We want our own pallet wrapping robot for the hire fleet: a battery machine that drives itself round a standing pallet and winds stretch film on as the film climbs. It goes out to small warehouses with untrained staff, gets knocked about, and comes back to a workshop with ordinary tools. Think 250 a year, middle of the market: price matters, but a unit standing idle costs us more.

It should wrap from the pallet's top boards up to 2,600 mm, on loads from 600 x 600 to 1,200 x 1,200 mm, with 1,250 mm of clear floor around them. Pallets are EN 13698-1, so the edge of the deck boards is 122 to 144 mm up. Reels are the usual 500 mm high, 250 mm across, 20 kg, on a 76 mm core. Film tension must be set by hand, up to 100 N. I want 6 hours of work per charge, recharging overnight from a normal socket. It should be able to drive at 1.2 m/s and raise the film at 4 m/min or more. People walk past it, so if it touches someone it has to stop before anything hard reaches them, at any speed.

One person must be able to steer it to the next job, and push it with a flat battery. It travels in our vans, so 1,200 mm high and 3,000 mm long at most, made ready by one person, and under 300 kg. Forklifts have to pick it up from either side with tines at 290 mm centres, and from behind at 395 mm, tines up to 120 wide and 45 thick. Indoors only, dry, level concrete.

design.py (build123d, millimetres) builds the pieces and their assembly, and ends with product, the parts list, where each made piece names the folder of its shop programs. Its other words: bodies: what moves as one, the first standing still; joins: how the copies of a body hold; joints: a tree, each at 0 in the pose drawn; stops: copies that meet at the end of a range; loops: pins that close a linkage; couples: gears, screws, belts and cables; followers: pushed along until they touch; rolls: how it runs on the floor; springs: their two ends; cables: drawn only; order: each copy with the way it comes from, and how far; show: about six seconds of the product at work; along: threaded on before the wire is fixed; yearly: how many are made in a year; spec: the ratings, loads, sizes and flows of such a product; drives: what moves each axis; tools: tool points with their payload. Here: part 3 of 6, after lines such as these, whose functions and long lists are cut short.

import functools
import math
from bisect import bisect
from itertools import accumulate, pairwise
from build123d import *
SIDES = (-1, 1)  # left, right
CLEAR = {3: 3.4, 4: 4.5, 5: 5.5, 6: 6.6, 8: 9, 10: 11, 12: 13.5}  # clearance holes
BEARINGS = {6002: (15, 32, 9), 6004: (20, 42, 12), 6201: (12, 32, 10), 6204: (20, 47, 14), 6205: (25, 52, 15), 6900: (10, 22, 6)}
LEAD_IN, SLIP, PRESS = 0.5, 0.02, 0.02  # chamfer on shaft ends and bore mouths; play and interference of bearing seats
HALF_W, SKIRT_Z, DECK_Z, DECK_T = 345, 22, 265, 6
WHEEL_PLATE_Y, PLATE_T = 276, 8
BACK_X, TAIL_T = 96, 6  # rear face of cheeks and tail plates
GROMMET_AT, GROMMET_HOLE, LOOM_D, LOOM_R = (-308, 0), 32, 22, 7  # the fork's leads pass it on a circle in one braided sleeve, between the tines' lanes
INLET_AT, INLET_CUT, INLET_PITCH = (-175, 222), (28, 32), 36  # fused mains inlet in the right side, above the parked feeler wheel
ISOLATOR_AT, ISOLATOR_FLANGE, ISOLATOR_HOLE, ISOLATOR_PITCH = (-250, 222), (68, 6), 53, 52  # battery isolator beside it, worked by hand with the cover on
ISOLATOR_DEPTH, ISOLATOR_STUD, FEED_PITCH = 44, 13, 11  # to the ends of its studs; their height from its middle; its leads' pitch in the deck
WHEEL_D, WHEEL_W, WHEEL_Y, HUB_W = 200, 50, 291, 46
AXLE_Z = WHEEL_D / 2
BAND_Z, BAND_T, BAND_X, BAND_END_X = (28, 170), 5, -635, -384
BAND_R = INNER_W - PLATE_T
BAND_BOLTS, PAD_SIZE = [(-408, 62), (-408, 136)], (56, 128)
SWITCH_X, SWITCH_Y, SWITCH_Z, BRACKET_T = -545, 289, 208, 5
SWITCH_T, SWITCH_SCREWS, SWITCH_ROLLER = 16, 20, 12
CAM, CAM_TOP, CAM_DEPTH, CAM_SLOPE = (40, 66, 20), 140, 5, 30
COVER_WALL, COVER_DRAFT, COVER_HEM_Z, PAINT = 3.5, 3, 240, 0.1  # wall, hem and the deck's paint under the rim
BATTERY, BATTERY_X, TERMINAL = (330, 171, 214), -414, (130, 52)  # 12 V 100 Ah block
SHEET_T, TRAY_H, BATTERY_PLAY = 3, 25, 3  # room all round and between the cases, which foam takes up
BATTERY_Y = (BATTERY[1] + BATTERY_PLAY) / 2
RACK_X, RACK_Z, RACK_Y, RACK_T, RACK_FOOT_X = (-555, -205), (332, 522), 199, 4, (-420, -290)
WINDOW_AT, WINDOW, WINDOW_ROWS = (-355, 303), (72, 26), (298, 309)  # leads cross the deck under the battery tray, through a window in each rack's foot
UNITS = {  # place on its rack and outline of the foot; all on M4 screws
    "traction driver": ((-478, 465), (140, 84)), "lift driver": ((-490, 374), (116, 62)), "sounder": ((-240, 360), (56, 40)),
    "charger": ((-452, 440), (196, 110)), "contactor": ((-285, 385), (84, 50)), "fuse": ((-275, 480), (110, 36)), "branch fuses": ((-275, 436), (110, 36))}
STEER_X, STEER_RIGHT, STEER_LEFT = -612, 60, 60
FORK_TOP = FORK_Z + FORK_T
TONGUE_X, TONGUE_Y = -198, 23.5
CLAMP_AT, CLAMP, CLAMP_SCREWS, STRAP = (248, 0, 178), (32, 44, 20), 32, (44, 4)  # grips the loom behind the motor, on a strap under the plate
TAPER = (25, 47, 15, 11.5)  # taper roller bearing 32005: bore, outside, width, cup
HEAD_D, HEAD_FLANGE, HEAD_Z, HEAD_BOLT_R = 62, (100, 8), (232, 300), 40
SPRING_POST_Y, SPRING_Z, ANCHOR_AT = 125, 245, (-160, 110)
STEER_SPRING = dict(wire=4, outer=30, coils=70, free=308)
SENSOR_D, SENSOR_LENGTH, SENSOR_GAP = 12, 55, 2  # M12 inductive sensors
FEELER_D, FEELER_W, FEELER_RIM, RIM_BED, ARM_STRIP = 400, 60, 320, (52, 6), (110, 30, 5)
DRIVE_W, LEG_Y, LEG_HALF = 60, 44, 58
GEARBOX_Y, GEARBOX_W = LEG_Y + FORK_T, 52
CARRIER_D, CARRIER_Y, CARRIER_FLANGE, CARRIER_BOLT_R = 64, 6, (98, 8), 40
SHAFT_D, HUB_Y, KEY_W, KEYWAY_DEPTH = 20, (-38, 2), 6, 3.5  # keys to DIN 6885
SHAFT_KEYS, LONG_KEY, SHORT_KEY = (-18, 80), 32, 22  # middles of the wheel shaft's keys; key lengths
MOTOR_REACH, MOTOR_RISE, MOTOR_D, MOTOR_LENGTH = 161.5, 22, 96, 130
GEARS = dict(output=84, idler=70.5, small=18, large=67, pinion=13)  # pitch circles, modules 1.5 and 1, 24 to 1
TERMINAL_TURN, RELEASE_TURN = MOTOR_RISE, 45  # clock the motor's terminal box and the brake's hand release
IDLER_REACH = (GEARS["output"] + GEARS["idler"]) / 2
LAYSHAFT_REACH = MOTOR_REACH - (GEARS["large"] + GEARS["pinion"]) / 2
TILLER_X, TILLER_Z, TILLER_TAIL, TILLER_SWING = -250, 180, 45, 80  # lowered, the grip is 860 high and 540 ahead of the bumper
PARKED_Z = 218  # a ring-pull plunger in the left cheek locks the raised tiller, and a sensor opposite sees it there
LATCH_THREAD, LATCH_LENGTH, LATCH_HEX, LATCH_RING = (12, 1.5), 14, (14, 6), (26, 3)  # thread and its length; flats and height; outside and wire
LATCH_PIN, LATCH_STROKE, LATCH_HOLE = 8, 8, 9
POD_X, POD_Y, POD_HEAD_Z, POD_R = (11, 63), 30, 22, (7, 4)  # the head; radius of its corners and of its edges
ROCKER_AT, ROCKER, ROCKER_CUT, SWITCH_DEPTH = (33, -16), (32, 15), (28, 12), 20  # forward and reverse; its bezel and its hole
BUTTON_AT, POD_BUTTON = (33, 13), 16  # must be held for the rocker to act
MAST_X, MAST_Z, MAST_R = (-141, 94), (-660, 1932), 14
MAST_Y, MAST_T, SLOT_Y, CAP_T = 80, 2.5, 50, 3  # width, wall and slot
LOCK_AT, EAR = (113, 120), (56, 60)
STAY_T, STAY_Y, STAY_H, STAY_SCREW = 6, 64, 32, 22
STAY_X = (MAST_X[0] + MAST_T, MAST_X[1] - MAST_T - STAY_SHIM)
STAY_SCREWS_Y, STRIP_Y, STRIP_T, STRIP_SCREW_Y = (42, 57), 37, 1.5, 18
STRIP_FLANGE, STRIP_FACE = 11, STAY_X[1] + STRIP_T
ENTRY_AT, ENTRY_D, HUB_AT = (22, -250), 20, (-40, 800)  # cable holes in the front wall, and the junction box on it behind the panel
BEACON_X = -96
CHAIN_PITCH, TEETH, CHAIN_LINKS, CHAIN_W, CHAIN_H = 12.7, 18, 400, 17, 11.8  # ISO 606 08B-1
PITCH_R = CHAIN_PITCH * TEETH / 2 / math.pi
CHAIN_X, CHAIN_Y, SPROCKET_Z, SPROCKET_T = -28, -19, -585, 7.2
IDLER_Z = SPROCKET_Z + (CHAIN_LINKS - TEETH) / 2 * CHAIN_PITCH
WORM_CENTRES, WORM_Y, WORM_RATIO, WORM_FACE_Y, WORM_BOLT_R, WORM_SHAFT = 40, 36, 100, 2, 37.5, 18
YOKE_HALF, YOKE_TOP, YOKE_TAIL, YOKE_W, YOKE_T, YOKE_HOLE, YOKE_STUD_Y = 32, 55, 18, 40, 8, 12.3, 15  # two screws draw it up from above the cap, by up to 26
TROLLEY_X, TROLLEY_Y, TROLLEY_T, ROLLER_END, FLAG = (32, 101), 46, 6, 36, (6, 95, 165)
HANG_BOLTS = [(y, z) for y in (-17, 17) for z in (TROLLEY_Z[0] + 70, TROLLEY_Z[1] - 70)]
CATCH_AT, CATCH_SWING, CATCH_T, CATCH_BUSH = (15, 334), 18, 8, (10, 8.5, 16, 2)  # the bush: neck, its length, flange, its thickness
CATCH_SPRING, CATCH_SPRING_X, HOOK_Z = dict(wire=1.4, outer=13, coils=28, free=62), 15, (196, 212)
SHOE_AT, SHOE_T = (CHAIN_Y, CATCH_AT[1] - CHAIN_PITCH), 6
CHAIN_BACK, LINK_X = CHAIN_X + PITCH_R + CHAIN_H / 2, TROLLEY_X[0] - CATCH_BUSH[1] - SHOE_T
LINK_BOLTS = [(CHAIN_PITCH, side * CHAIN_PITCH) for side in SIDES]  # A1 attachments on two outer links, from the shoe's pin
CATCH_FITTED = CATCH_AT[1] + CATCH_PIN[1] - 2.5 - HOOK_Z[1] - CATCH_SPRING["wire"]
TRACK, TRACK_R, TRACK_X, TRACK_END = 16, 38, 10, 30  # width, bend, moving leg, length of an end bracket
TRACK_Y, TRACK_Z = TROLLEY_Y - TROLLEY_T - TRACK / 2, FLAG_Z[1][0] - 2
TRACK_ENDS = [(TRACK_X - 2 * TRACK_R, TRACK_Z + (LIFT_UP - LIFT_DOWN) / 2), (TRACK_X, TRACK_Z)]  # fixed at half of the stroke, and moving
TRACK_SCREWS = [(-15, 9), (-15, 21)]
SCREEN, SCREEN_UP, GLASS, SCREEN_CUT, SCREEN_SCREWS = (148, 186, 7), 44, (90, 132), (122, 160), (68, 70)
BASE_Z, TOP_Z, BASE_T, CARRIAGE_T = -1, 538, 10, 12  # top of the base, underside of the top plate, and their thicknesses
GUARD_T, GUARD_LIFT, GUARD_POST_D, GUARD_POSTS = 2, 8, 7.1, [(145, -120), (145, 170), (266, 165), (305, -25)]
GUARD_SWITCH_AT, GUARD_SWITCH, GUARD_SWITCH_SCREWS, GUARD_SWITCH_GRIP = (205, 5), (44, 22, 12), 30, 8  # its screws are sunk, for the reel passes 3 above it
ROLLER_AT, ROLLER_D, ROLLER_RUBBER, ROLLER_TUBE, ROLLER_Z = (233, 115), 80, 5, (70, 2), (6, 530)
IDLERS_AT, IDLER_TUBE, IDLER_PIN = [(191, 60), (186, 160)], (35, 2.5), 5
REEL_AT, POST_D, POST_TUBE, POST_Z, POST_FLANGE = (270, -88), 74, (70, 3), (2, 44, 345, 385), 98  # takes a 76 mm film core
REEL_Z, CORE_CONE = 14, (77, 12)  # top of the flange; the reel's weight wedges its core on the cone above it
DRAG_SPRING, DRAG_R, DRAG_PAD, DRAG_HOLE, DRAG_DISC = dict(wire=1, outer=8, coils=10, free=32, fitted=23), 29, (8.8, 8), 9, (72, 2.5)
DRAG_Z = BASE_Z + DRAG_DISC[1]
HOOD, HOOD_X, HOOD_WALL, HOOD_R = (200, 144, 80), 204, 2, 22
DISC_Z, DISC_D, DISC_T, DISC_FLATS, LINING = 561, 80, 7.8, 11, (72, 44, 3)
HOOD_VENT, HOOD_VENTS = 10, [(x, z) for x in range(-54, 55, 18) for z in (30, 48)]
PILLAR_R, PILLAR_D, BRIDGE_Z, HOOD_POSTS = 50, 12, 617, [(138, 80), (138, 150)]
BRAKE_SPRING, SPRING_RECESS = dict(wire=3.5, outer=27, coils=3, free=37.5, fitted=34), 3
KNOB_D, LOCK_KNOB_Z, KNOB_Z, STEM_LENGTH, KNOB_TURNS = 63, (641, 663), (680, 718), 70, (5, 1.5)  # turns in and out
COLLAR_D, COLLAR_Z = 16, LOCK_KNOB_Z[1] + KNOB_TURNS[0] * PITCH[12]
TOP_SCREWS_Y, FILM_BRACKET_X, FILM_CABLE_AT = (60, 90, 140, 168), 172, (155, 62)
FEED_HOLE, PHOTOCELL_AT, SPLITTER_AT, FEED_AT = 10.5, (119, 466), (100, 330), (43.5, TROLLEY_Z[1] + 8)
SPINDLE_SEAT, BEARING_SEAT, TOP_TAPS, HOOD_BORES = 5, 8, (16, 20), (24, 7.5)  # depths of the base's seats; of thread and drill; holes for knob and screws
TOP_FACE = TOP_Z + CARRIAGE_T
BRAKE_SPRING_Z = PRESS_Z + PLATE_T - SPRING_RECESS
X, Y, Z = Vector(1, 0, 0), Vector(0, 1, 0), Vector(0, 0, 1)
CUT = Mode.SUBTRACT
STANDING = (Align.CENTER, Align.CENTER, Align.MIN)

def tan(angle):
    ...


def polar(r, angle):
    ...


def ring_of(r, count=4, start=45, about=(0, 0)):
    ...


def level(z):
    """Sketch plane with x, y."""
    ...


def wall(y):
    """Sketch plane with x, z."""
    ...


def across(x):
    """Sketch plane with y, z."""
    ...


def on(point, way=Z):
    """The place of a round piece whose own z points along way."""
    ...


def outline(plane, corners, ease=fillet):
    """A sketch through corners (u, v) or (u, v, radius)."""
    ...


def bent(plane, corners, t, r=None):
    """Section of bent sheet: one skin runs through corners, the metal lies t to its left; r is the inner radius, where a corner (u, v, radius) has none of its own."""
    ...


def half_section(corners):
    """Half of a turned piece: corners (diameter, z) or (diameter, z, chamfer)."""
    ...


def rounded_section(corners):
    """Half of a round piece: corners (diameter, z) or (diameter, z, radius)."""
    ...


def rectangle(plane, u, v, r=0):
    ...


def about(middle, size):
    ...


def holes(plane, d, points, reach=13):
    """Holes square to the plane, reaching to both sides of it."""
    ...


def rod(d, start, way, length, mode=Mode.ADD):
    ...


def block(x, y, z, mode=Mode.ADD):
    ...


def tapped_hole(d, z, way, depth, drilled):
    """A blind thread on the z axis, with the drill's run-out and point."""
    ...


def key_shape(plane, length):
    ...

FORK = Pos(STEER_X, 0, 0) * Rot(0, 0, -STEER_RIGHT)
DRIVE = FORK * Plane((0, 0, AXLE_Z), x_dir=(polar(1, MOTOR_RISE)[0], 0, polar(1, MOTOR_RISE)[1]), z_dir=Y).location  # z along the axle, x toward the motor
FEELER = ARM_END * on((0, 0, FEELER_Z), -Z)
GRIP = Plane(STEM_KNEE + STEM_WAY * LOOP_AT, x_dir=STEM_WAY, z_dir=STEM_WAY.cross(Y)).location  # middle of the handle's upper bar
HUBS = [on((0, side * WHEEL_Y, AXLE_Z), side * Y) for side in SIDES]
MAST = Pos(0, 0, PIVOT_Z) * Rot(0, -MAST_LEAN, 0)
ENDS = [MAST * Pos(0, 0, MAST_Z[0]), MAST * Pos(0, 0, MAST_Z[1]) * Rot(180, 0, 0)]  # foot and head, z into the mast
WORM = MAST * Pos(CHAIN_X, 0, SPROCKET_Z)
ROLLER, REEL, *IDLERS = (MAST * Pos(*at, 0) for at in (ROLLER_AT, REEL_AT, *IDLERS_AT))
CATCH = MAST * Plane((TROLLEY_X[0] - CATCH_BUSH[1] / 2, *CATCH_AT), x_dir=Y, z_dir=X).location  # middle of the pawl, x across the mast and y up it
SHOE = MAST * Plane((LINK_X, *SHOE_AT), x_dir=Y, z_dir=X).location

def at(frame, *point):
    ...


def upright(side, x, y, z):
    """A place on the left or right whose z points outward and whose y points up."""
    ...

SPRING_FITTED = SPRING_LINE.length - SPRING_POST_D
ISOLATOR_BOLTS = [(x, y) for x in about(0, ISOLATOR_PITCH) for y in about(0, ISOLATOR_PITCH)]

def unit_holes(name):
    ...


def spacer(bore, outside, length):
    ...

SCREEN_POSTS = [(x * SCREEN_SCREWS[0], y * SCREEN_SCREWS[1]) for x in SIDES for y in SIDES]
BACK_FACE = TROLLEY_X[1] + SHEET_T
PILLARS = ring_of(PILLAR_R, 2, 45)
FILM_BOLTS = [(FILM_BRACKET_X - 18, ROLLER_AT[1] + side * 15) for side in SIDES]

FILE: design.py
def tube(outside, wall_t, length):
    with BuildPart() as stock:
        Cylinder(outside / 2, length, align=STANDING)
        Hole(outside / 2 - wall_t)
    return stock.part


def make_roller_tube():
    return tube(*ROLLER_TUBE, ROLLER_Z[1] - ROLLER_Z[0])


def make_roller_rubber():
    return tube(ROLLER_D, ROLLER_RUBBER, ROLLER_Z[1] - ROLLER_Z[0])


def make_brake_disc(thick=DISC_T):
    with BuildPart() as disc:
        with BuildSketch() as drive:
            Circle(BEARINGS[6002][0] / 2 + 0.1)
            Rectangle(DISC_FLATS + 0.2, 20, mode=Mode.INTERSECT)
        extrude(amount=thick)
        hole = disc.part
        Cylinder(DISC_D / 2, thick, align=STANDING)
        add(hole, mode=CUT)
        with PolarLocations(DISC_D / 2, 4, 45):  # counted by the film sensor
            Box(7, 18, thick, align=STANDING, mode=CUT)
    return disc.part


def make_disc_spacer():
    return spacer(BEARINGS[6002][0] + 0.2, 20, DISC_Z - TOP_FACE)


def make_pressure_plate():
    with BuildPart() as plate:
        with BuildSketch():
            Circle(LINING[0] / 2 + 1)
            SlotCenterToCenter(2 * PILLAR_R, 28, rotation=45)
        extrude(amount=PLATE_T)
        holes(level(0), PILLAR_D + 0.4, PILLARS)
        rod(BRAKE_SPRING["outer"] + 1, (0, 0, PLATE_T), -Z, SPRING_RECESS, CUT)
    return plate.part


def pillar(length):
    with BuildPart() as post:
        revolve(half_section([(0, 0), (PILLAR_D, 0, LEAD_IN), (PILLAR_D, length, LEAD_IN), (0, length)]), Axis.Z)
        tapped_hole(6, 0, 1, 12, 15)
        tapped_hole(6, length, -1, 12, 15)
    return post.part


def make_brake_pillar():
    return pillar(BRIDGE_Z - TOP_FACE)


def make_hood_post():
    return pillar(HOOD[2] - HOOD_WALL + 0.5)


def make_brake_bridge():
    with BuildPart() as bridge:
        with BuildSketch():
            Circle(22)
            SlotCenterToCenter(2 * PILLAR_R, 24, rotation=45)
        extrude(amount=TAIL_T)
        holes(level(0), CLEAR[6], PILLARS)
        holes(level(0), 18.2, [(0, 0)])
    return bridge.part


def make_stem_nut():
    top = LOCK_KNOB_Z[0] - BRIDGE_Z
    with BuildPart() as boss:
        revolve(half_section([(12, 0), (18, 0, LEAD_IN), (18, TAIL_T), (22, TAIL_T), (22, top, LEAD_IN), (12, top)]), Axis.Z)
    return boss.part


def make_spring_seat():  # z = 0 where the spring bears
    tip = COLLAR_Z - STEM_LENGTH - BRAKE_SPRING_Z - BRAKE_SPRING["fitted"]
    spigot, flange = BRAKE_SPRING["outer"] - 2 * BRAKE_SPRING["wire"] - 0.5, BRAKE_SPRING["outer"] + 2
    with BuildPart() as seat:
        revolve(half_section([(0, tip - 3), (spigot, tip - 3, 1), (spigot, 0), (flange, 0), (flange, 3, LEAD_IN), (12.2, 3), (12.2, tip), (0, tip)]), Axis.Z)
    return seat.part


def make_brake_spring():  # drawn as the tube that its coils fill
    return tube(BRAKE_SPRING["outer"], BRAKE_SPRING["wire"], BRAKE_SPRING["fitted"])


def make_steering_spring():  # drawn as the tube that its coils fill, without the hooks that lie in the posts' grooves
    return tube(STEER_SPRING["outer"], STEER_SPRING["wire"], SPRING_FITTED)


def make_film_sensor_bracket():
    with BuildPart() as bracket:
        extrude(bent(wall(ROLLER_AT[1]), [(FILM_BRACKET_X - 26, 0), (FILM_BRACKET_X + 2, 0), (FILM_BRACKET_X + 2, 28)], 2), 22, both=True)
        holes(level(0), CLEAR[4], FILM_BOLTS, 3)
        holes(across(FILM_BRACKET_X), SENSOR_D + 0.5, [(ROLLER_AT[1], DISC_Z + DISC_T / 2 - TOP_FACE)], 3)
    return bracket.part


def hood_body(inset=0):
    """The solid under the hood's outer or inner skin, running on 10 below the rim."""
    spread = 2 * (10 * tan(COVER_DRAFT) - inset)
    with BuildPart() as body:
        with BuildSketch(level(-10)):
            Rectangle(HOOD[0] + spread, HOOD[1] + spread)
        extrude(amount=HOOD[2] + 10 - inset, taper=COVER_DRAFT)
        fillet([e for e in body.edges() if e.center().Z > 0], HOOD_R - inset)
    return body.part


HOOD_HOLES = [(x - HOOD_X, y - ROLLER_AT[1]) for x, y in HOOD_POSTS]


def make_hood():
    outer, inner = hood_body(), hood_body(HOOD_WALL)
    with BuildPart() as hood:
        add(outer)
        add(inner, mode=CUT)
        split(bisect_by=Plane.XY)
        holes(level(HOOD[2]), HOOD_BORES[0], [(ROLLER_AT[0] - HOOD_X, 0)])
        holes(level(HOOD[2]), HOOD_BORES[1], HOOD_HOLES)
        holes(wall(HOOD[1] / 2), HOOD_VENT, HOOD_VENTS)
    return hood.part


IDLER_SPAN = (BASE_Z + IDLER_PIN, TOP_Z - 0.5 - IDLER_PIN)
IDLER_LENGTH = IDLER_SPAN[1] - IDLER_SPAN[0] - 4


def make_idler_tube():
    return tube(*IDLER_TUBE, IDLER_LENGTH)


def make_idler_plug():  # z points into the tube
    plug, (_, seat, width) = IDLER_TUBE[0] - 2 * IDLER_TUBE[1] + 0.1, BEARINGS[6900]
    with BuildPart() as cap:
        revolve(half_section([(seat - 0.08, 0, LEAD_IN), (IDLER_TUBE[0], 0, LEAD_IN), (IDLER_TUBE[0], 2), (plug, 2), (plug, 20, 1), (18, 20), (18, width), (seat - 0.08, width)]), Axis.Z)
    return cap.part


def make_idler_pin():
    bore, width = BEARINGS[6900][0] + PRESS / 2, BEARINGS[6900][2]
    with BuildPart() as pin:
        revolve(half_section([(0, -IDLER_PIN), (16, -IDLER_PIN, LEAD_IN), (16, -2), (13, -2), (13, 0), (bore, 0), (bore, width + 1), (bore - 0.5, width + 2.5), (bore - 0.5, 15, LEAD_IN), (0, 15)]), Axis.Z)
        tapped_hole(6, -IDLER_PIN, 1, 12, 15)
    return pin.part


REEL_SEATS = (BASE_Z + 6, POST_Z[3] - 24)  # undersides of the two bearings


def make_reel_spindle():
    seat, width = BEARINGS[6004][0] - SLIP, BEARINGS[6004][2]
    ends = (BASE_Z - SPINDLE_SEAT + 0.5, REEL_SEATS[1] + width - 0.5)
    with BuildPart() as spindle:
        revolve(half_section([(0, ends[0]), (seat, ends[0], LEAD_IN), (seat, REEL_SEATS[0] + width), (26, REEL_SEATS[0] + width, LEAD_IN), (26, REEL_SEATS[1], LEAD_IN), (seat, REEL_SEATS[1]),
                              (seat, ends[1], LEAD_IN), (0, ends[1])]), Axis.Z)
        tapped_hole(10, ends[0], 1, 23, 28)
        tapped_hole(10, ends[1], -1, 20, 25)
    return spindle.part


def make_reel_spacer():
    with BuildPart() as ring:
        revolve(half_section([(20.2, 0), (DRAG_DISC[0], 0, 0.3), (*DRAG_DISC, 0.3), (26.5, DRAG_DISC[1]), (26.5, REEL_SEATS[0] - BASE_Z), (20.2, REEL_SEATS[0] - BASE_Z)]), Axis.Z)
    return ring.part


POST_BORE, POST_SEAT = 65, BEARINGS[6004][1] - 0.08
POST_PLUG = POST_BORE + 0.1


DRAG_PADS, DRAG_POINT = ring_of(DRAG_R, 3, 60), DRAG_HOLE / 2 / tan(59)
DRAG_DEPTH = DRAG_Z + DRAG_PAD[1] + DRAG_SPRING["fitted"] + DRAG_SPRING["outer"] / 2 / tan(59) - POST_Z[0]  # to the drill's point, in which the spring seats


def make_reel_foot():
    low, high, ledge = POST_Z[0], POST_Z[1], REEL_SEATS[0] + BEARINGS[6004][2]
    with BuildPart() as foot:
        revolve(half_section([(POST_SEAT, low, LEAD_IN), (POST_FLANGE, low, 1), (POST_FLANGE, REEL_Z, 4), (CORE_CONE[0], REEL_Z), (POST_D, REEL_Z + CORE_CONE[1]), (POST_D, high, 1.5),
                              (POST_PLUG, high), (POST_PLUG, high + 20, 1), (36, high + 20), (36, ledge), (POST_SEAT, ledge)]), Axis.Z)
        with Locations(*((*point, low + DRAG_DEPTH - DRAG_POINT) for point in DRAG_PADS)):
            Cylinder(DRAG_HOLE / 2, DRAG_DEPTH, align=(Align.CENTER, Align.CENTER, Align.MAX), mode=CUT)
            Cone(DRAG_HOLE / 2, 0, DRAG_POINT, align=STANDING, mode=CUT)
    return foot.part


def make_drag_spring():  # drawn as the tube that its coils fill
    return tube(DRAG_SPRING["outer"], DRAG_SPRING["wire"], DRAG_SPRING["fitted"])


def make_reel_tube():
    (outside, thick), length = POST_TUBE, POST_Z[2] - POST_Z[1]
    with BuildPart() as post:
        revolve(half_section([(POST_BORE, 0), (outside, 0), (outside, length), (POST_BORE, length), (POST_BORE, length - 22), (outside - 2 * thick, length - 23), (outside - 2 * thick, 23), (POST_BORE, 22)]), Axis.Z)
    return post.part


def make_reel_cap():
    low, high = POST_Z[2:]
    with BuildPart() as cap:
        revolve(half_section([(36, low - 20), (POST_PLUG, low - 20, 1), (POST_PLUG, low), (POST_D, low, 1.5), (POST_D, high, 3), (46, high), (46, high - 11.5), (POST_SEAT, high - 11.5, LEAD_IN),
                              (POST_SEAT, REEL_SEATS[1]), (36, REEL_SEATS[1])]), Axis.Z)
    return cap.part


# ---------------------------------------------------------------- standard parts
HEX = {4: (7, 2.8, 3.2), 5: (8, 3.5, 4.7), 6: (10, 4, 5.2), 8: (13, 5.3, 6.8), 10: (16, 6.4, 8.4), 12: (18, 7.5, 10.8)}  # across flats, head, nut
CAP_HEAD = {3: (5.5, 2.5), 4: (7, 3), 5: (8.5, 4), 6: (10, 5), 8: (13, 6)}  # head, key
BUTTON_HEAD = {3: (5.7, 1.65, 2), 4: (7.6, 2.2, 2.5), 5: (9.5, 2.75, 3), 6: (10.5, 3.3, 4), 8: (14, 4.4, 5), 10: (17.5, 5.5, 6)}  # head, height, key
WASHER = {4: (4.3, 9, 0.8), 5: (5.3, 10, 1), 6: (6.4, 12, 1.6), 8: (8.4, 16, 1.6), 10: (10.5, 20, 2), 12: (13, 24, 2.5)}
THICK_WASHER, SAFETY_WASHER = {10: (10.5, 25, 4), 12: (13, 30, 6)}, (6.4, 10, 1)  # DIN 7349; serrated, for M6
WIDE_WASHER = (5.3, 15, 1.2)  # DIN 9021, for M5


def hexagon(flats, z, height, mode=Mode.ADD):
    with BuildSketch(level(z)) as sketch:
        RegularPolygon(flats / 2, 6, major_radius=False)
    extrude(sketch.sketch, height, dir=Z, mode=mode)


@functools.cache
def hex_bolt(d, length):
    with BuildPart() as bolt:
        hexagon(HEX[d][0], 0, HEX[d][1])
        rod(d, (0, 0, 0), -Z, length)
    return bolt.part


@functools.cache
def cap_screw(d, length):
    with BuildPart() as screw:
        revolve(half_section([(0, -length), (d, -length, d / 12), (d, 0), (CAP_HEAD[d][0], 0), (CAP_HEAD[d][0], d, d / 10), (0, d)]), Axis.Z)
        hexagon(CAP_HEAD[d][1], d * 0.45, d, CUT)
    return screw.part


@functools.cache
def button_screw(d, length):
    head, high, key = BUTTON_HEAD[d]
    with BuildPart() as screw:
        revolve(half_section([(0, -length), (d, -length, d / 12), (d, 0), (head, 0), (head, high * 0.15), (head * 0.85, high * 0.55), (key * 1.2, high), (0, high)]), Axis.Z)
        hexagon(key, high * 0.4, high, CUT)
    return screw.part


@functools.cache
def tapping_screw(d, length):
    with BuildPart() as screw:
        revolve(half_section([(0, -length), (0.2 * d, -length), (d, 0.8 * d - length), (d, 0), (1.9 * d, 0), (1.9 * d, 0.48 * d), (1.24 * d, 0.83 * d), (0, 0.83 * d)]), Axis.Z)
        for size in ((d, 0.2 * d), (0.2 * d, d)):
            block(*(about(0, s) for s in size), (0.3 * d, d), CUT)
    return screw.part


@functools.cache
def nut(d, flats=None, high=None, collar=False):
    with BuildPart() as body:
        hexagon(flats or HEX[d][0], 0, high or HEX[d][2])
        if collar:
            rod(HEX[d][0] * 0.9, (0, 0, HEX[d][2]), Z, 1.8 if d == 4 else d * 0.3)
        Hole(d / 2)
    return body.part


@functools.cache
def washer(d):
    return ring(*WASHER[d])


@functools.cache
def inner_ring(number):
    bore, outside, width = BEARINGS[number]
    rim = bore + 0.32 * (outside - bore)
    return round_part([(bore, 0, 0.4), (rim, 0), (rim, width), (bore, width, 0.4)])


@functools.cache
def outer_ring(number):
    bore, outside, width = BEARINGS[number]
    rim = bore + 0.32 * (outside - bore) + 0.2
    return round_part([(rim, 0), (outside, 0, 0.4), (outside, width, 0.4), (rim, width)])


def round_part(corners, section=half_section):
    with BuildPart() as body:
        revolve(section(corners), Axis.Z)
    return body.part


def taper_cone():
    return round_part([(TAPER[0], 0, 0.6), (44.5, 0), (38, TAPER[2] - 1), (TAPER[0], TAPER[2] - 1)])


def taper_cup():
    return round_part([(43.1, TAPER[2] - TAPER[3]), (TAPER[1], TAPER[2] - TAPER[3]), (TAPER[1], TAPER[2], 0.6), (37.8, TAPER[2])])


def parallel_key(length):
    with BuildPart() as key:
        extrude(key_shape(Plane((0, 0, 0), x_dir=X, z_dir=Y), length), KEY_W, dir=Y)
    return key.part

def keyed_bore(d, z):
    rod(d, (0, 0, z[0]), Z, z[1] - z[0], CUT)
    block(about(0, KEY_W), (0, d / 2 + 2.8), z, CUT)


def buffer(d, high, thread, stud):
    return round_part([(0, -stud), (thread, -stud), (thread, 0), (d, 0), (d, high, 2), (0, high)], rounded_section)


def grommet(hole, sheet, cables, lip=3, barb=0.7):
    """Push-in type: its flange bears on z = 0, its barb snaps behind the sheet, and it grips the cables (x, y, diameter) that pierce it."""
    with BuildPart() as plug:
        revolve(half_section([(0, -2), (hole + 2 * lip, -2), (hole + 2 * lip, 0), (hole, 0), (hole, sheet), (hole + 2 * barb, sheet), (hole - 1, sheet + 2), (0, sheet + 2)]), Axis.Z)
        for x, y, d in cables:
            holes(level(0), d, [(x, y)])
    return plug.part


def ring(bore, outside, thick):
    return tube(outside, (outside - bore) / 2, thick)


def bearing_nut():
    with BuildPart() as body:
        revolve(half_section([(TAPER[0], 0), (38, 0, 1), (38, 7.5), (33, 7.5), (33, 10.5, 1), (TAPER[0], 10.5)]), Axis.Z)
        with PolarLocations(19, 4):
            Box(4, 5, 7.5, align=STANDING, mode=CUT)
    return body.part


def lip_seal():
    """Grips the kingpin's collar; its lip is pressed 0.3 by the steering head's lower face."""
    lip = HEAD_Z[0] + 2 - FORK_TOP + 0.3
    return round_part([(35.6, 0), (58, 0), (58, 2), (50, 2.5), (59, lip), (56, lip), (46, 3.5), (35.6, 3.5)])


def dust_cap():
    """Its bead lies on z = 0; its skirt is 0.8 over the bore."""
    d = TAPER[1] + 0.8
    return round_part([(d - 4, -5), (d, -5, 0.4), (d, 0), (d + 4, 0), (d + 4, 2), (d, 2), (d, 15, 3), (0, 15), (0, 13), (d - 4, 13, 1.8)])


def grease_nipple():
    with BuildPart() as nipple:
        hexagon(7, 0, 3)
        revolve(half_section([(0, -5.5), (6, -5.5, LEAD_IN), (6, 3), (4.8, 3), (4.8, 6), (6.5, 7), (6.5, 10.5, 1.5), (0, 10.5)]), Axis.Z)
    return nipple.part


def neck_pin():
    """DIN 1469, 5 x 20, from the pawl's rear face; the spring's hook lies in its neck."""
    neck = about(TROLLEY_X[0] - (CATCH_BUSH[1] - CATCH_T) / 2 - CATCH_SPRING_X, 2)
    return round_part([(0, 0), (5, 0, LEAD_IN), (5, neck[0]), (3.2, neck[0]), (3.2, neck[1]), (5, neck[1]), (5, 20, LEAD_IN), (0, 20)])


def window_grommet():
    """Lines a rack's window; z = 0 on the rack's outer face."""
    with BuildPart() as frame:
        for z, thick, lip in ((0, 2, 2), (-RACK_T, RACK_T, 0), (-RACK_T - 1.5, 1.5, 0.7)):
            extrude(rectangle(level(z), *(about(0, s + 2 * lip) for s in WINDOW), 4 + lip), thick, dir=Z)
        extrude(rectangle(level(0), *(about(0, s - 4) for s in WINDOW), 2), 8, both=True, mode=CUT)
    return frame.part


def eye(size, neck, reach):
    """An end of a damper or gas spring, with its pin along x and its neck along z."""
    bore, outside, width = size
    rod(outside, (-width / 2, 0, 0), X, width)
    rod(neck, (0, 0, 0), Z, reach)
    rod(bore, (-width / 2, 0, 0), X, width, CUT)


def ram_case(ram, neck=30):
    with BuildPart() as case:
        eye(ram["eye"], ram["rod"] - 1, neck)
        revolve(half_section([(0, neck), (ram["tube"], neck, 2), (ram["tube"], ram["closed"] - neck, 1), (ram["rod"] + 0.1, ram["closed"] - neck),
                              (ram["rod"] + 0.1, neck + 10), (0, neck + 10)]), Axis.Z)
    return case.part


def ram_rod(ram, neck=20):
    with BuildPart() as piston:
        eye(ram["eye"], ram["rod"] - 1, neck)
        rod(ram["rod"], (0, 0, neck), Z, ram["stroke"] + 60)
    return piston.part


def sensor():
    """Face on z = 0, lead at the far end."""
    return round_part([(0, 0), (SENSOR_D, 0, 0.6), (SENSOR_D, SENSOR_LENGTH - 5), (9, SENSOR_LENGTH - 5), (7, SENSOR_LENGTH), (0, SENSOR_LENGTH)])


# ---------------------------------------------------------------- bought wheels
def hub_bore():
    seat, width = BEARINGS[6204][1] - PRESS, BEARINGS[6204][2]
    return [(seat, HUB_W), (seat, HUB_W - width), (41, HUB_W - width), (41, width), (seat, width), (seat, 0)]


def rear_tyre():
    return round_part([(152, 0), (WHEEL_D - 8, 0, 8), (WHEEL_D, 12, 20), (WHEEL_D, WHEEL_W - 12, 20), (WHEEL_D - 8, WHEEL_W, 8), (172, WHEEL_W), (168, WHEEL_W - 2), (152, WHEEL_W - 2)], rounded_section)


def rear_wheel_centre():
    return round_part([(62, 0), (66, 16), (136, 16), (142, 0), (152, 0), (152, WHEEL_W, 2), (142, WHEEL_W, 2), (134, 34, 4), (100, 34, 4), (90, 42, 3), (68, 42, 2), (64, HUB_W, 1), *hub_bore()], rounded_section)


def feeler_tyre():
    (low, high), (bed_low, bed_high), flange = about(HUB_W / 2, FEELER_W), about(HUB_W / 2, RIM_BED[0]), FEELER_RIM + 2 * RIM_BED[1]
    return round_part([(FEELER_RIM, bed_low), (flange, bed_low), (flange, low), (FEELER_D, low, 16), (FEELER_D, high, 16), (flange, high), (flange, bed_high), (FEELER_RIM, bed_high)], rounded_section)


def feeler_centre():
    (low, high), (bed_low, bed_high), flange = about(HUB_W / 2, FEELER_W), about(HUB_W / 2, RIM_BED[0]), FEELER_RIM + 2 * RIM_BED[1]
    with BuildPart() as centre:
        revolve(rounded_section([(62, 0), (64, 18), (FEELER_RIM - 12, 20), (FEELER_RIM - 8, low), (flange, low), (flange, bed_low), (FEELER_RIM, bed_low),
                                 (FEELER_RIM, bed_high), (flange, bed_high), (flange, high), (FEELER_RIM - 8, high), (FEELER_RIM - 12, 26), (64, 28), (62, HUB_W), *hub_bore()]), Axis.Z)
        holes(level(HUB_W / 2), 64, ring_of(105, 6))
    return centre.part


def drive_tyre():
    return round_part([(168, -DRIVE_W / 2), (WHEEL_D, -DRIVE_W / 2, 6), (WHEEL_D, DRIVE_W / 2, 6), (168, DRIVE_W / 2)], rounded_section)


def drive_wheel_centre():
    half = DRIVE_W / 2
    with BuildPart() as centre:
        revolve(rounded_section([(0, HUB_Y[0]), (60, HUB_Y[0]), (70, 4 - half), (150, 4 - half), (158, -half), (168, -half), (168, half), (158, half), (154, -18, 4), (48, -18, 4), (46, HUB_Y[1]), (0, HUB_Y[1])]), Axis.Z)
        keyed_bore(SHAFT_D, HUB_Y)
    return centre.part


# ---------------------------------------------------------------- traction gearmotor; z along the axle, x toward the motor
GEAR_FACES = (GEARBOX_Y + 10, GEARBOX_Y + 24, GEARBOX_Y + 26, GEARBOX_Y + 42)  # first stage, then second


def traction_gearbox():
    far = GEARBOX_Y + GEARBOX_W
    with BuildPart() as case:
        with BuildSketch(level(GEARBOX_Y)):
            SlotCenterPoint((MOTOR_REACH / 2 - 3, 0), (0, 0), 112)
        extrude(amount=GEARBOX_W)
        chamfer(case.edges().group_by(Axis.Z)[-1], 4)
        for x, d, (low, high) in ((0, GEARS["output"], GEAR_FACES[2:]), (IDLER_REACH, GEARS["idler"], GEAR_FACES[2:]), (LAYSHAFT_REACH, GEARS["small"], GEAR_FACES[1::2]),
                                  (LAYSHAFT_REACH, GEARS["large"], GEAR_FACES[:2]), (MOTOR_REACH, GEARS["pinion"], (GEARBOX_Y, GEAR_FACES[1]))):
            rod(d + 3, (x, 0, low - 0.2), Z, high - low + 0.4, CUT)
        for x in (IDLER_REACH, LAYSHAFT_REACH):
            rod(12.1, (x, 0, GEARBOX_Y + 3), Z, GEARBOX_W - 6, CUT)
        rod(32.1, (0, 0, GEARBOX_Y), Z, GEARBOX_W, CUT)
        for point in ring_of(CARRIER_BOLT_R + 2):
            rod(8, (*point, GEARBOX_Y), Z, 18, CUT)
    return case.part


def traction_output_gear():
    far, d = GEARBOX_Y + GEARBOX_W + 2, GEARS["output"] - 0.4
    with BuildPart() as gear:
        revolve(half_section([(0, GEARBOX_Y - 1), (32, GEARBOX_Y - 1), (32, GEAR_FACES[2]), (d, GEAR_FACES[2]), (d, GEAR_FACES[3]), (32, GEAR_FACES[3]), (32, far), (0, far)]), Axis.Z)
        keyed_bore(SHAFT_D, (GEARBOX_Y - 1, far))
    return gear.part


def geared_shaft(*wheels):  # gears as their pitch cylinders
    with BuildPart() as shaft:
        rod(12, (0, 0, GEARBOX_Y + 4), Z, GEARBOX_W - 8)
        for name, low, high in wheels:
            rod(GEARS[name] - 0.4, (0, 0, low), Z, high - low)
    return shaft.part


def motor_case(d, length):
    """Flange on z = 0, tail toward -z; magnets and end shields as one."""
    bore = round(d * 0.64)
    return [(12.1, 0), (d, 0), (d, -12), (d - 4, -12), (d - 4, 22 - length), (d, 22 - length), (d, -length, 3), (12.1, -length),
            (12.1, 8 - length), (bore, 8 - length), (bore, -8), (12.1, -8)]


def armature(d, length, tail):
    """The rotor's outline up to the flange, from the end of its tail shaft."""
    core = round(d * 0.64) - 1
    return [(0, -length - tail), (12, -length - tail), (12, 8.2 - length), (28, 8.2 - length), (28, 30 - length), (core, 34 - length), (core, -18), (28, -14), (28, -8.2), (12, -8.2)]


def traction_motor():
    with BuildPart() as motor:
        revolve(half_section(motor_case(MOTOR_D, MOTOR_LENGTH)), Axis.Z)
        block((MOTOR_D / 2 - 8, MOTOR_D / 2 + 12), about(0, 36), about(-72, 44))  # terminal box
    return motor.part


def traction_rotor():
    pinion = GEARS["pinion"] - 0.4
    return round_part([*armature(MOTOR_D, MOTOR_LENGTH, 46), (12, 10), (pinion, 10), (pinion, 24), (0, 24)])


def traction_brake():
    """The hand release points forward, over the bumper, and springs back when it is let go; drawn as one with the brake"""
    with BuildPart() as brake:
        revolve(half_section([(12.4, 0), (84, 0), (84, -6), (72, -6), (72, -12), (84, -12), (84, -34, 2), (12.4, -34)]), Axis.Z)
        rod(8, (-38, 0, -22), -X, 32)
        rod(14, (-66, 0, -22), -X, 22)
    return brake.part


def encoder():
    return round_part([(12.4, 0), (46, 0), (46, -18, 3), (0, -18), (0, -14), (12.4, -14)])


# ---------------------------------------------------------------- lift gearmotor and chain, from the output axis
LIFT_MOTOR = (76, 135, 55)  # diameter, length, height of its flange
SPROCKET_Y = (CHAIN_Y + SPROCKET_T / 2, CHAIN_Y - 24)  # faces of the drive sprocket's hub


def lift_gearbox():
    with BuildPart() as case:
        extrude(rectangle(wall(WORM_FACE_Y), (-WORM_CENTRES - 32, 48), (-48, LIFT_MOTOR[2]), 16), 2 * (WORM_Y - WORM_FACE_Y), dir=Y)
        rod(65, (0, WORM_Y - 12.2, 0), Y, 24.4, CUT)
        rod(24.1, (0, WORM_FACE_Y, 0), Y, 60, CUT)
        rod(21, (-WORM_CENTRES, WORM_Y, -26), Z, 52, CUT)
        rod(12.1, (-WORM_CENTRES, WORM_Y, -42), Z, 100, CUT)
        for x, z in ring_of(WORM_BOLT_R):
            rod(6, (x, WORM_FACE_Y, z), Y, 14, CUT)
    return case.part


def worm_wheel():
    """z along the mast's -y."""
    near, far = (-y for y in SPROCKET_Y)
    with BuildPart() as wheel:
        revolve(half_section([(0, -60), (24, -60), (24, -WORM_Y - 12), (61.6, -WORM_Y - 12), (61.6, 12 - WORM_Y), (24, 12 - WORM_Y), (24, near), (WORM_SHAFT, near), (WORM_SHAFT, far - 0.5), (0, far - 0.5)]), Axis.Z)
        extrude(key_shape(Plane((0, WORM_SHAFT / 2 - KEYWAY_DEPTH, (near + far) / 2), x_dir=X, z_dir=Y), SHORT_KEY), KEY_W, dir=Y, mode=CUT)
        rod(8, (0, 0, far - 0.5), -Z, 20, CUT)
    return wheel.part


def lift_rotor():
    d, length, flange = LIFT_MOTOR
    return round_part([*armature(d, length, 12), (12, flange - 24), (18, flange - 24), (18, flange + 24), (12, flange + 24), (12, flange + 40), (0, flange + 40)])


def sprocket_teeth(z):
    """Roller seats as round notches, tips cut short"""
    with BuildSketch(level(z)) as sketch:
        Circle(PITCH_R + 3.4)
        with PolarLocations(PITCH_R + 3, TEETH):
            SlotCenterToCenter(6, 8.6, mode=CUT)
    extrude(sketch.sketch, SPROCKET_T, dir=Z)


def drive_sprocket():
    near, far = (-y for y in SPROCKET_Y)
    with BuildPart() as wheel:
        sprocket_teeth(near)
        rod(46, (0, 0, near), Z, far - near)
        keyed_bore(WORM_SHAFT, (near, far))
    return wheel.part


def idler_sprocket():
    seat, width = BEARINGS[6201][1] - PRESS, BEARINGS[6201][2]
    with BuildPart() as wheel:
        sprocket_teeth(-SPROCKET_T / 2)
        Cylinder(22, width)
        Hole(seat / 2)
    return wheel.part


def lift_chain():
    """The band that the links fill, grooved where the teeth run"""
    span = IDLER_Z - SPROCKET_Z
    with BuildPart() as chain:
        with BuildSketch(wall(0)), Locations((0, span / 2)):
            SlotCenterToCenter(span, 2 * PITCH_R + CHAIN_H, rotation=90)
            SlotCenterToCenter(span, 2 * PITCH_R - CHAIN_H, rotation=90, mode=CUT)
        extrude(amount=CHAIN_W / 2, both=True)
        with BuildSketch(wall(0)), Locations((0, span / 2)):
            SlotCenterToCenter(span, 2 * PITCH_R + 6.9, rotation=90)
        extrude(amount=7.75 / 2, both=True, mode=CUT)
    return chain.part


def chain_link():
    """The ears of the two attachment links, drawn as one plate on the chain's back"""
    with BuildPart() as link:
        block((-CHAIN_W / 2, LINK_BOLTS[0][0] + 5), about(0, 3 * CHAIN_PITCH + 4), (CHAIN_BACK - LINK_X, 0))
        holes(level(0), CLEAR[4], LINK_BOLTS)
    return link.part


def track_end():
    """End bracket of the energy chain, which hangs from z = 0."""
    with BuildPart() as end:
        block(about(0, TRACK), about(0, TRACK), (0, TRACK_END))
        block((TRACK_SCREWS[0][0] - 7, 0), (TRACK / 2 - 3, TRACK / 2), (0, TRACK_END))
        rod(5, (0, 0, 0), Z, TRACK_END, CUT)
        holes(wall(TRACK / 2), CLEAR[4], TRACK_SCREWS)
    return end.part


# ---------------------------------------------------------------- bought electrics and controls
def battery():
    with BuildPart() as cell:
        extrude(rectangle(level(0), about(0, BATTERY[0]), about(0, BATTERY[1]), 6), BATTERY[2], dir=Z)
        fillet(cell.edges().group_by(Axis.Z)[0], 4)
        for side in SIDES:
            rod(20, (side * TERMINAL[0], TERMINAL[1], BATTERY[2]), Z, 6)
            rod(13, (side * TERMINAL[0], TERMINAL[1], BATTERY[2]), Z, 13)
    return cell.part


def battery_liner():
    """Foam strip round and between the cases, drawn squeezed from 4 to 3; z = 0 on the tray's floor."""
    with BuildPart() as liner:
        block(about(0, BATTERY[0] + 2 * BATTERY_PLAY), about(0, BATTERY[1] + 2 * (BATTERY_Y + BATTERY_PLAY)), (SHEET_T + 1, TRAY_H - SHEET_T))
        for side in SIDES:
            block(about(0, BATTERY[0]), about(side * BATTERY_Y, BATTERY[1]), (0, TRAY_H), CUT)
    return liner.part


def rack_unit(name, high, studs=(), fins=0):
    """A boxed unit on a foot with screw holes; studs are its terminals."""
    length, width = UNITS[name][1]
    body = length - 24
    with BuildPart() as unit:
        extrude(rectangle(level(0), about(0, length), about(0, width), 4), 3, dir=Z)
        extrude(rectangle(level(3), about(0, body), about(0, width), 4), high - 3, dir=Z)
        holes(level(0), CLEAR[4], unit_holes(name), 4)
        for x, y in studs:
            rod(8, (x, y, high), Z, 6)
        for k in range(fins):
            block(about((k - (fins - 1) / 2) * 12, 7), about(0, width), (high - 12, high), CUT)
    return unit.part


STUDS = {"traction driver": [(x, 22) for x in (-42, -14, 14, 42)] + [(42, -24)], "lift driver": [(x, 14) for x in (-33, -11, 11, 33)] + [(33, -16)],
         "contactor": [(-16, 12), (16, 12), (0, -14)], "fuse": [(-28, 0), (28, 0)], "sounder": [(-7, -8), (7, -8)], "charger": [],
         "branch fuses": [(x, 0) for x in range(-36, 37, 18)]}  # feed, board, lift in, lift out, charger
UNIT_HIGH = {"traction driver": 38, "lift driver": 28, "contactor": 52, "fuse": 24, "sounder": 22, "charger": 56, "branch fuses": 24}


def unit(name):
    return rack_unit(name, UNIT_HIGH[name], STUDS[name], 12 * (name == "charger"))


def bumper_switch():
    """Back on z = 0; the roller at its foot is drawn at rest, in the cam's groove."""
    roller = CAM_TOP - CAM_DEPTH + SWITCH_ROLLER / 2 / polar(1, CAM_SLOPE)[0] - SWITCH_Z
    with BuildPart() as switch:
        block(about(0, 30), (-48, 8), (0, SWITCH_T))
        rod(14, (0, -48, SWITCH_T / 2), -Y, 6)
        block(about(0, 7), (roller - 2, -54), about(SWITCH_T / 2, 9))
        rod(SWITCH_ROLLER, (0, roller, SWITCH_T / 2 - 2.5), Z, 5)
        holes(level(0), CLEAR[4], [(x, 0) for x in about(0, SWITCH_SCREWS)], SWITCH_T + 1)
    return switch.part


PLUNGER_TOP = 2.5  # how far the guard switch's plunger stands in its case


def guard_switch():
    with BuildPart() as switch:
        extrude(rectangle(level(0), *(about(0, s) for s in GUARD_SWITCH[:2]), 2), GUARD_SWITCH[2], dir=Z)
        rod(6.2, (0, 0, 0), Z, PLUNGER_TOP + GUARD_LIFT, CUT)
        with Locations(*((x, 0, GUARD_SWITCH[2]) for x in about(0, GUARD_SWITCH_SCREWS))):
            CounterBoreHole(CLEAR[4] / 2, 4.25, GUARD_SWITCH[2] - GUARD_SWITCH_GRIP)
    return switch.part


def guard_plunger():
    tip = -BASE_T - GUARD_LIFT
    return round_part([(0, tip), (6, tip, 1), (6, PLUNGER_TOP), (0, PLUNGER_TOP)])


def lead_clamp():
    """Two halves that grip the fork's loom, drawn as one"""
    with BuildPart() as clamp:
        Box(*CLAMP)
        Hole(LOOM_D / 2)
        holes(across(0), 4, [(y, 0) for y in about(0, CLAMP_SCREWS)], CLAMP[0])
    return clamp.part


def cable_clip():
    with BuildPart() as clip:
        block(about(0, 12), (-7, 14), (0, 5))
        rod(14, (-6, 16, 7), X, 12)
        rod(8, (-6, 16, 7), X, 12, CUT)
        holes(level(0), 5, [(0, 0)])
    return clip.part


def mains_inlet():
    with BuildPart() as inlet:
        extrude(rectangle(level(0), about(0, 44), about(0, 34), 6), 3, dir=Z)
        extrude(rectangle(level(0), *(about(0, s - 0.6) for s in INLET_CUT), 2), 24, dir=-Z)
        block(about(0, 23), (-2, 13), (-14, 3), CUT)
        block(about(0, 23), (-14, -5), (3, 4))  # fuse drawer
        holes(level(0), CLEAR[3], [(x, 0) for x in about(0, INLET_PITCH)])
    return inlet.part


def isolator():
    """Its flange lies on z = 0, with the studs behind it, one above the other."""
    side, thick = ISOLATOR_FLANGE
    with BuildPart() as switch:
        extrude(rectangle(level(0), about(0, side), about(0, side), 8), thick, dir=Z)
        rod(ISOLATOR_HOLE - 1, (0, 0, 0), -Z, ISOLATOR_DEPTH - 14)
        for y in about(0, 2 * ISOLATOR_STUD):
            rod(8, (0, y, 0), -Z, ISOLATOR_DEPTH)
        holes(level(0), CLEAR[5], ISOLATOR_BOLTS, thick + 1)
        add(isolator_knob(), mode=CUT)
    return switch.part


def isolator_knob():
    """A bar on a disc, with an eye for a padlock; its spindle's collar lies in the case."""
    seat = ISOLATOR_FLANGE[1]
    with BuildPart() as knob:
        revolve(half_section([(0, -6), (24, -6), (24, 0), (14, 0), (14, seat), (48, seat), (48, seat + 6), (0, seat + 6)]), Axis.Z)
        extrude(outline(across(0), [(-23, seat), (23, seat), (21, seat + 24, 5), (-21, seat + 24, 5)]), 6, both=True)
        holes(across(0), 7, [(11, seat + 15)])
    return knob.part


def junction_box(length, width, high, pitch, hole, deep):
    with BuildPart() as box:
        extrude(rectangle(level(0), about(0, width), about(0, length), 4), high, dir=Z)
        holes(level(0), hole, [(0, y) for y in about(0, pitch)], deep)
    return box.part


def touchscreen():
    wide, high, thick = SCREEN
    with BuildPart() as screen:
        extrude(rectangle(level(0), about(0, wide), about(0, high), 5), thick, dir=Z)
        chamfer(screen.edges().group_by(Axis.Z)[-1], 2)
        block(about(0, SCREEN_CUT[0] - 2), about(0, SCREEN_CUT[1] - 2), (-18, 0))
        for side in SIDES:
            extrude(outline(level(2), [(-52, side * high / 2), (52, side * high / 2), (38, side * (high / 2 - 15)), (-38, side * (high / 2 - 15))]), thick, dir=Z, mode=CUT)
        block(about(0, GLASS[0]), about(0, GLASS[1]), (thick - 2.5, thick), CUT)
        holes(level(0), 3, SCREEN_POSTS, 6)
    return screen.part


def screen_glass():
    with BuildPart() as glass:
        block(about(0, GLASS[0]), about(0, GLASS[1]), (SCREEN[2] - 2.5, SCREEN[2] - 1))
    return glass.part


def button_body():
    return round_part([(0, -40), (18, -40), (18, -11), (22, -11), (22, 0), (29, 0), (29, 8, 1.5), (22, 8), (22, 3), (0, 3)])


def button_cap():
    return round_part([(0, 3), (21.6, 3), (21.6, 9, 1), (0, 9)])


def stop_body():
    return round_part([(0, -42), (21, -42), (21, -11), (22, -11), (22, 0), (60, 0), (60, 3, 1), (28, 3), (28, 16), (0, 16)])


def stop_mushroom():
    return round_part([(0, 16), (26, 16), (26, 22), (42, 24, 2), (42, 34, 6), (0, 37)], rounded_section)


def tiller_button():
    return round_part([(0, -SWITCH_DEPTH), (POD_BUTTON, -SWITCH_DEPTH), (POD_BUTTON, 0), (21, 0), (21, 4, 1), (17, 4), (17, 10, 1.5), (0, 10)])


ROCKER_PADDLE = (ROCKER[0] - 4, ROCKER[1] - 3)


def rocker_case():
    with BuildPart() as case:
        extrude(rectangle(level(0), *(about(0, s) for s in ROCKER), 1.5), 3, dir=Z)
        block(*(about(0, s) for s in ROCKER_CUT), (-SWITCH_DEPTH, 0))
        block(*(about(0, s) for s in ROCKER_PADDLE), (1, 3), CUT)
    return case.part


def rocker_paddle():
    half = ROCKER_PADDLE[0] / 2
    with BuildPart() as paddle:
        extrude(outline(wall(0), [(-half, 1), (half, 1), (half, 11, 1.5), (0, 8, 30), (-half, 11, 1.5)]), ROCKER_PADDLE[1] / 2, both=True)
    return paddle.part


LATCH_BACK = LATCH_LENGTH + LATCH_HEX[1]


def latch_body():
    """z points outward from the end of its thread."""
    with BuildPart() as body:
        rod(LATCH_THREAD[0], (0, 0, 0), Z, LATCH_LENGTH)
        hexagon(LATCH_HEX[0], LATCH_LENGTH, LATCH_HEX[1])
        revolve(half_section([(0, 0), (LATCH_PIN + 0.1, 0), (LATCH_PIN + 0.1, LATCH_BACK - 3), (5.1, LATCH_BACK - 3), (5.1, LATCH_BACK), (0, LATCH_BACK)]), Axis.Z, mode=CUT)
    return body.part


def latch_pin():
    """Pulled and turned, it stays out. Its ring is drawn as one with it, and its spring is left out"""
    shoulder, (outside, wire) = LATCH_BACK - 3 - LATCH_STROKE, LATCH_RING
    with BuildPart() as pin:
        revolve(half_section([(0, -LATCH_STROKE), (LATCH_PIN, -LATCH_STROKE, 1), (LATCH_PIN, shoulder), (5, shoulder), (5, LATCH_BACK), (9, LATCH_BACK), (9, LATCH_BACK + 7, 1), (0, LATCH_BACK + 7)]), Axis.Z)
        with Locations(on((0, 0, LATCH_BACK + 2 + outside / 2), X)):
            Torus((outside - wire) / 2, wire / 2)
    return pin.part


def beacon_base():
    return round_part([(8, -18), (16, -18), (16, 0), (58, 0), (58, 16), (68, 22), (68, 30), (8, 30)])


def beacon_lens():
    with BuildPart() as lens:
        revolve(half_section([(62, 30), (68, 30), (68, 78), (62, 78)]), Axis.Z)
        with Locations((0, 0, 54)), PolarLocations(36, 24):  # flutes
            Cylinder(3.2, 48, mode=CUT)
    return lens.part


def beacon_lid():
    return round_part([(0, 78), (68, 78), (68, 88, 4), (0, 90)], rounded_section)


def knob_stem():
    tip, (hub, _) = COLLAR_Z - STEM_LENGTH, KNOB_Z
    return round_part([(0, tip), (12, tip, 1), (12, COLLAR_Z), (COLLAR_D, COLLAR_Z), (COLLAR_D, hub), (12, hub), (12, hub + 16), (0, hub + 16)])


def star_knob(low, high, hub, bore_depth):
    with BuildPart() as knob:
        with BuildSketch(level(high - 12)) as star:
            Circle(KNOB_D / 2)
            with PolarLocations(KNOB_D / 2 + 5, 6, 30):
                Circle(11, mode=CUT)
            fillet(star.vertices(), 3)
        extrude(amount=12)
        revolve(rounded_section([(0, high - 12), (KNOB_D + 1, high - 12, 3), (KNOB_D + 1, high - 2, 5), (0, high)]), Axis.Z, mode=Mode.INTERSECT)
        revolve(half_section([(0, low), (hub, low), (hub + 2, high - 15), (hub + 14, high - 11), (0, high - 11)]), Axis.Z)
        rod(12, (0, 0, low), Z, bore_depth, CUT)
    return knob.part


# ---------------------------------------------------------------- places of copies
def up(z):
    return Pos(0, 0, z)


def spots(frame, points, z=0, way=Z):
    return [frame * on((*point, z), way) for point in points]


HERE, FLIP = Location(), Rot(180, 0, 0)
SIDE_TURN = [FLIP, HERE]  # a piece drawn for the right side, turned over for the left
STEER_AXIS = Pos(STEER_X, 0, 0)
TAPERS = [STEER_AXIS * up(HEAD_Z[0]), STEER_AXIS * up(HEAD_Z[1]) * FLIP]
HUB_BEARINGS = [hub * up(z) for hub in (*HUBS, FEELER) for z in (0, HUB_W - BEARINGS[6204][2])]
HUB_ENDS = [*(hub * up(HUB_W) for hub in (*HUBS, FEELER)), REEL * up(REEL_SEATS[1] + BEARINGS[6004][2])]
AXLE_ENDS = [on((0, side * WHEEL_PLATE_Y, AXLE_Z), -side * Y) for side in SIDES]
DRIVE_BEARINGS = [DRIVE * up(z) for z in (CARRIER_Y, GEARBOX_Y - 1 - BEARINGS[6205][2])]
LIFT_AXLE = WORM * Rot(90, 0, 0)
SHAFT_ENDS = [DRIVE * up(HUB_Y[0]) * FLIP, DRIVE * up(GEARBOX_Y + GEARBOX_W + 2), LIFT_AXLE * up(-SPROCKET_Y[1])]
MOTOR = DRIVE * Pos(MOTOR_REACH, 0, GEARBOX_Y)
WORM_MOTOR = WORM * on((-WORM_CENTRES, WORM_Y, LIFT_MOTOR[2]), -Z)
SPRING_POSTS = [FORK * Pos(0, SPRING_POST_Y, FORK_TOP), Pos(*ANCHOR_AT, FORK_TOP)]
PADS = [upright(side, BAND_BOLTS[0][0], BAND_R, sum(BAND_Z) / 2) for side in SIDES]
SWITCHES = [Plane((SWITCH_X + SWITCH_T / 2, side * SWITCH_Y, SWITCH_Z), x_dir=-Y, z_dir=-X).location for side in SIDES]
SWITCH_FIXINGS = [place * Pos(x, 0) for place in SWITCHES for x in about(0, SWITCH_SCREWS)]
PARKED = FORK * on((TILLER_X, TONGUE_Y + 0.5, PARKED_Z), Y)
LATCH = FORK * upright(-1, TILLER_X, TONGUE_Y + 0.5, PARKED_Z)
POD_TOP = FORK * GRIP * up(POD_HEAD_Z)
TERMINALS = MOTOR * Rot(0, 0, TERMINAL_TURN)
CATCH_BUSHES = [CATCH * up(CATCH_BUSH[1] / 2) * FLIP, SHOE * up(SHOE_T)]
CATCH_HOOKS = [at(MAST, CATCH_SPRING_X, TROLLEY_T / 2 - TROLLEY_Y, HOOK_Z[1] + CATCH_SPRING["wire"] / 2 + z) for z in (0, CATCH_FITTED)]
TRACK_BRACKETS = [MAST * Pos(x, TRACK_Y, z) for x, z in TRACK_ENDS]
GUARD_SEAT = MAST * Pos(*GUARD_SWITCH_AT, BASE_Z)
INLET = upright(1, INLET_AT[0], HALF_W, INLET_AT[1])
LOCKS = [on((BACK_X, side * LOCK_AT[0], LOCK_AT[1]), X) for side in SIDES]
STAY_FRONT = [end * on((MAST_X[0], side * STAY_SCREWS_Y[0], STAY_SCREW), -X) for end in ENDS for side in SIDES]
STAY_REAR = [end * on((x, side * y, STAY_SCREW), X) for end in ENDS for x, y in ((MAST_X[1], STAY_SCREWS_Y[1]), (STRIP_FACE, STRIP_SCREW_Y)) for side in SIDES]
STAY_SHIMS = [end * on((STAY_X[1], side * STAY_SCREWS_Y[1], STAY_SCREW), X) for end in ENDS for side in SIDES]
YOKE_STUDS = [MAST * Pos(CHAIN_X, CHAIN_Y + side * YOKE_STUD_Y, 0) for side in SIDES]
JUNCTION = MAST * Plane((MAST_X[0] + MAST_T, *HUB_AT), x_dir=Y, z_dir=X).location
SPLITTER = MAST * Plane((BACK_FACE, *SPLITTER_AT), x_dir=Y, z_dir=X).location
BEACON = MAST * Pos(BEACON_X, 0, MAST_Z[1] + CAP_T)
HOOD_SEAT = MAST * Pos(HOOD_X, ROLLER_AT[1], TOP_FACE + 0.5)
HOOD_SCREWS = spots(HOOD_SEAT, HOOD_HOLES, HOOD[2])
HANGERS = [MAST * on((BACK_FACE, *point), X) for point in HANG_BOLTS]
IDLER_ENDS = [end for idler in IDLERS for end in (idler * up(IDLER_SPAN[0]), idler * up(IDLER_SPAN[1] + 0.5) * FLIP)]
IDLER_PLUGS = [end for idler in IDLERS for end in (idler * up(IDLER_SPAN[0]), idler * up(IDLER_SPAN[1]) * FLIP)]
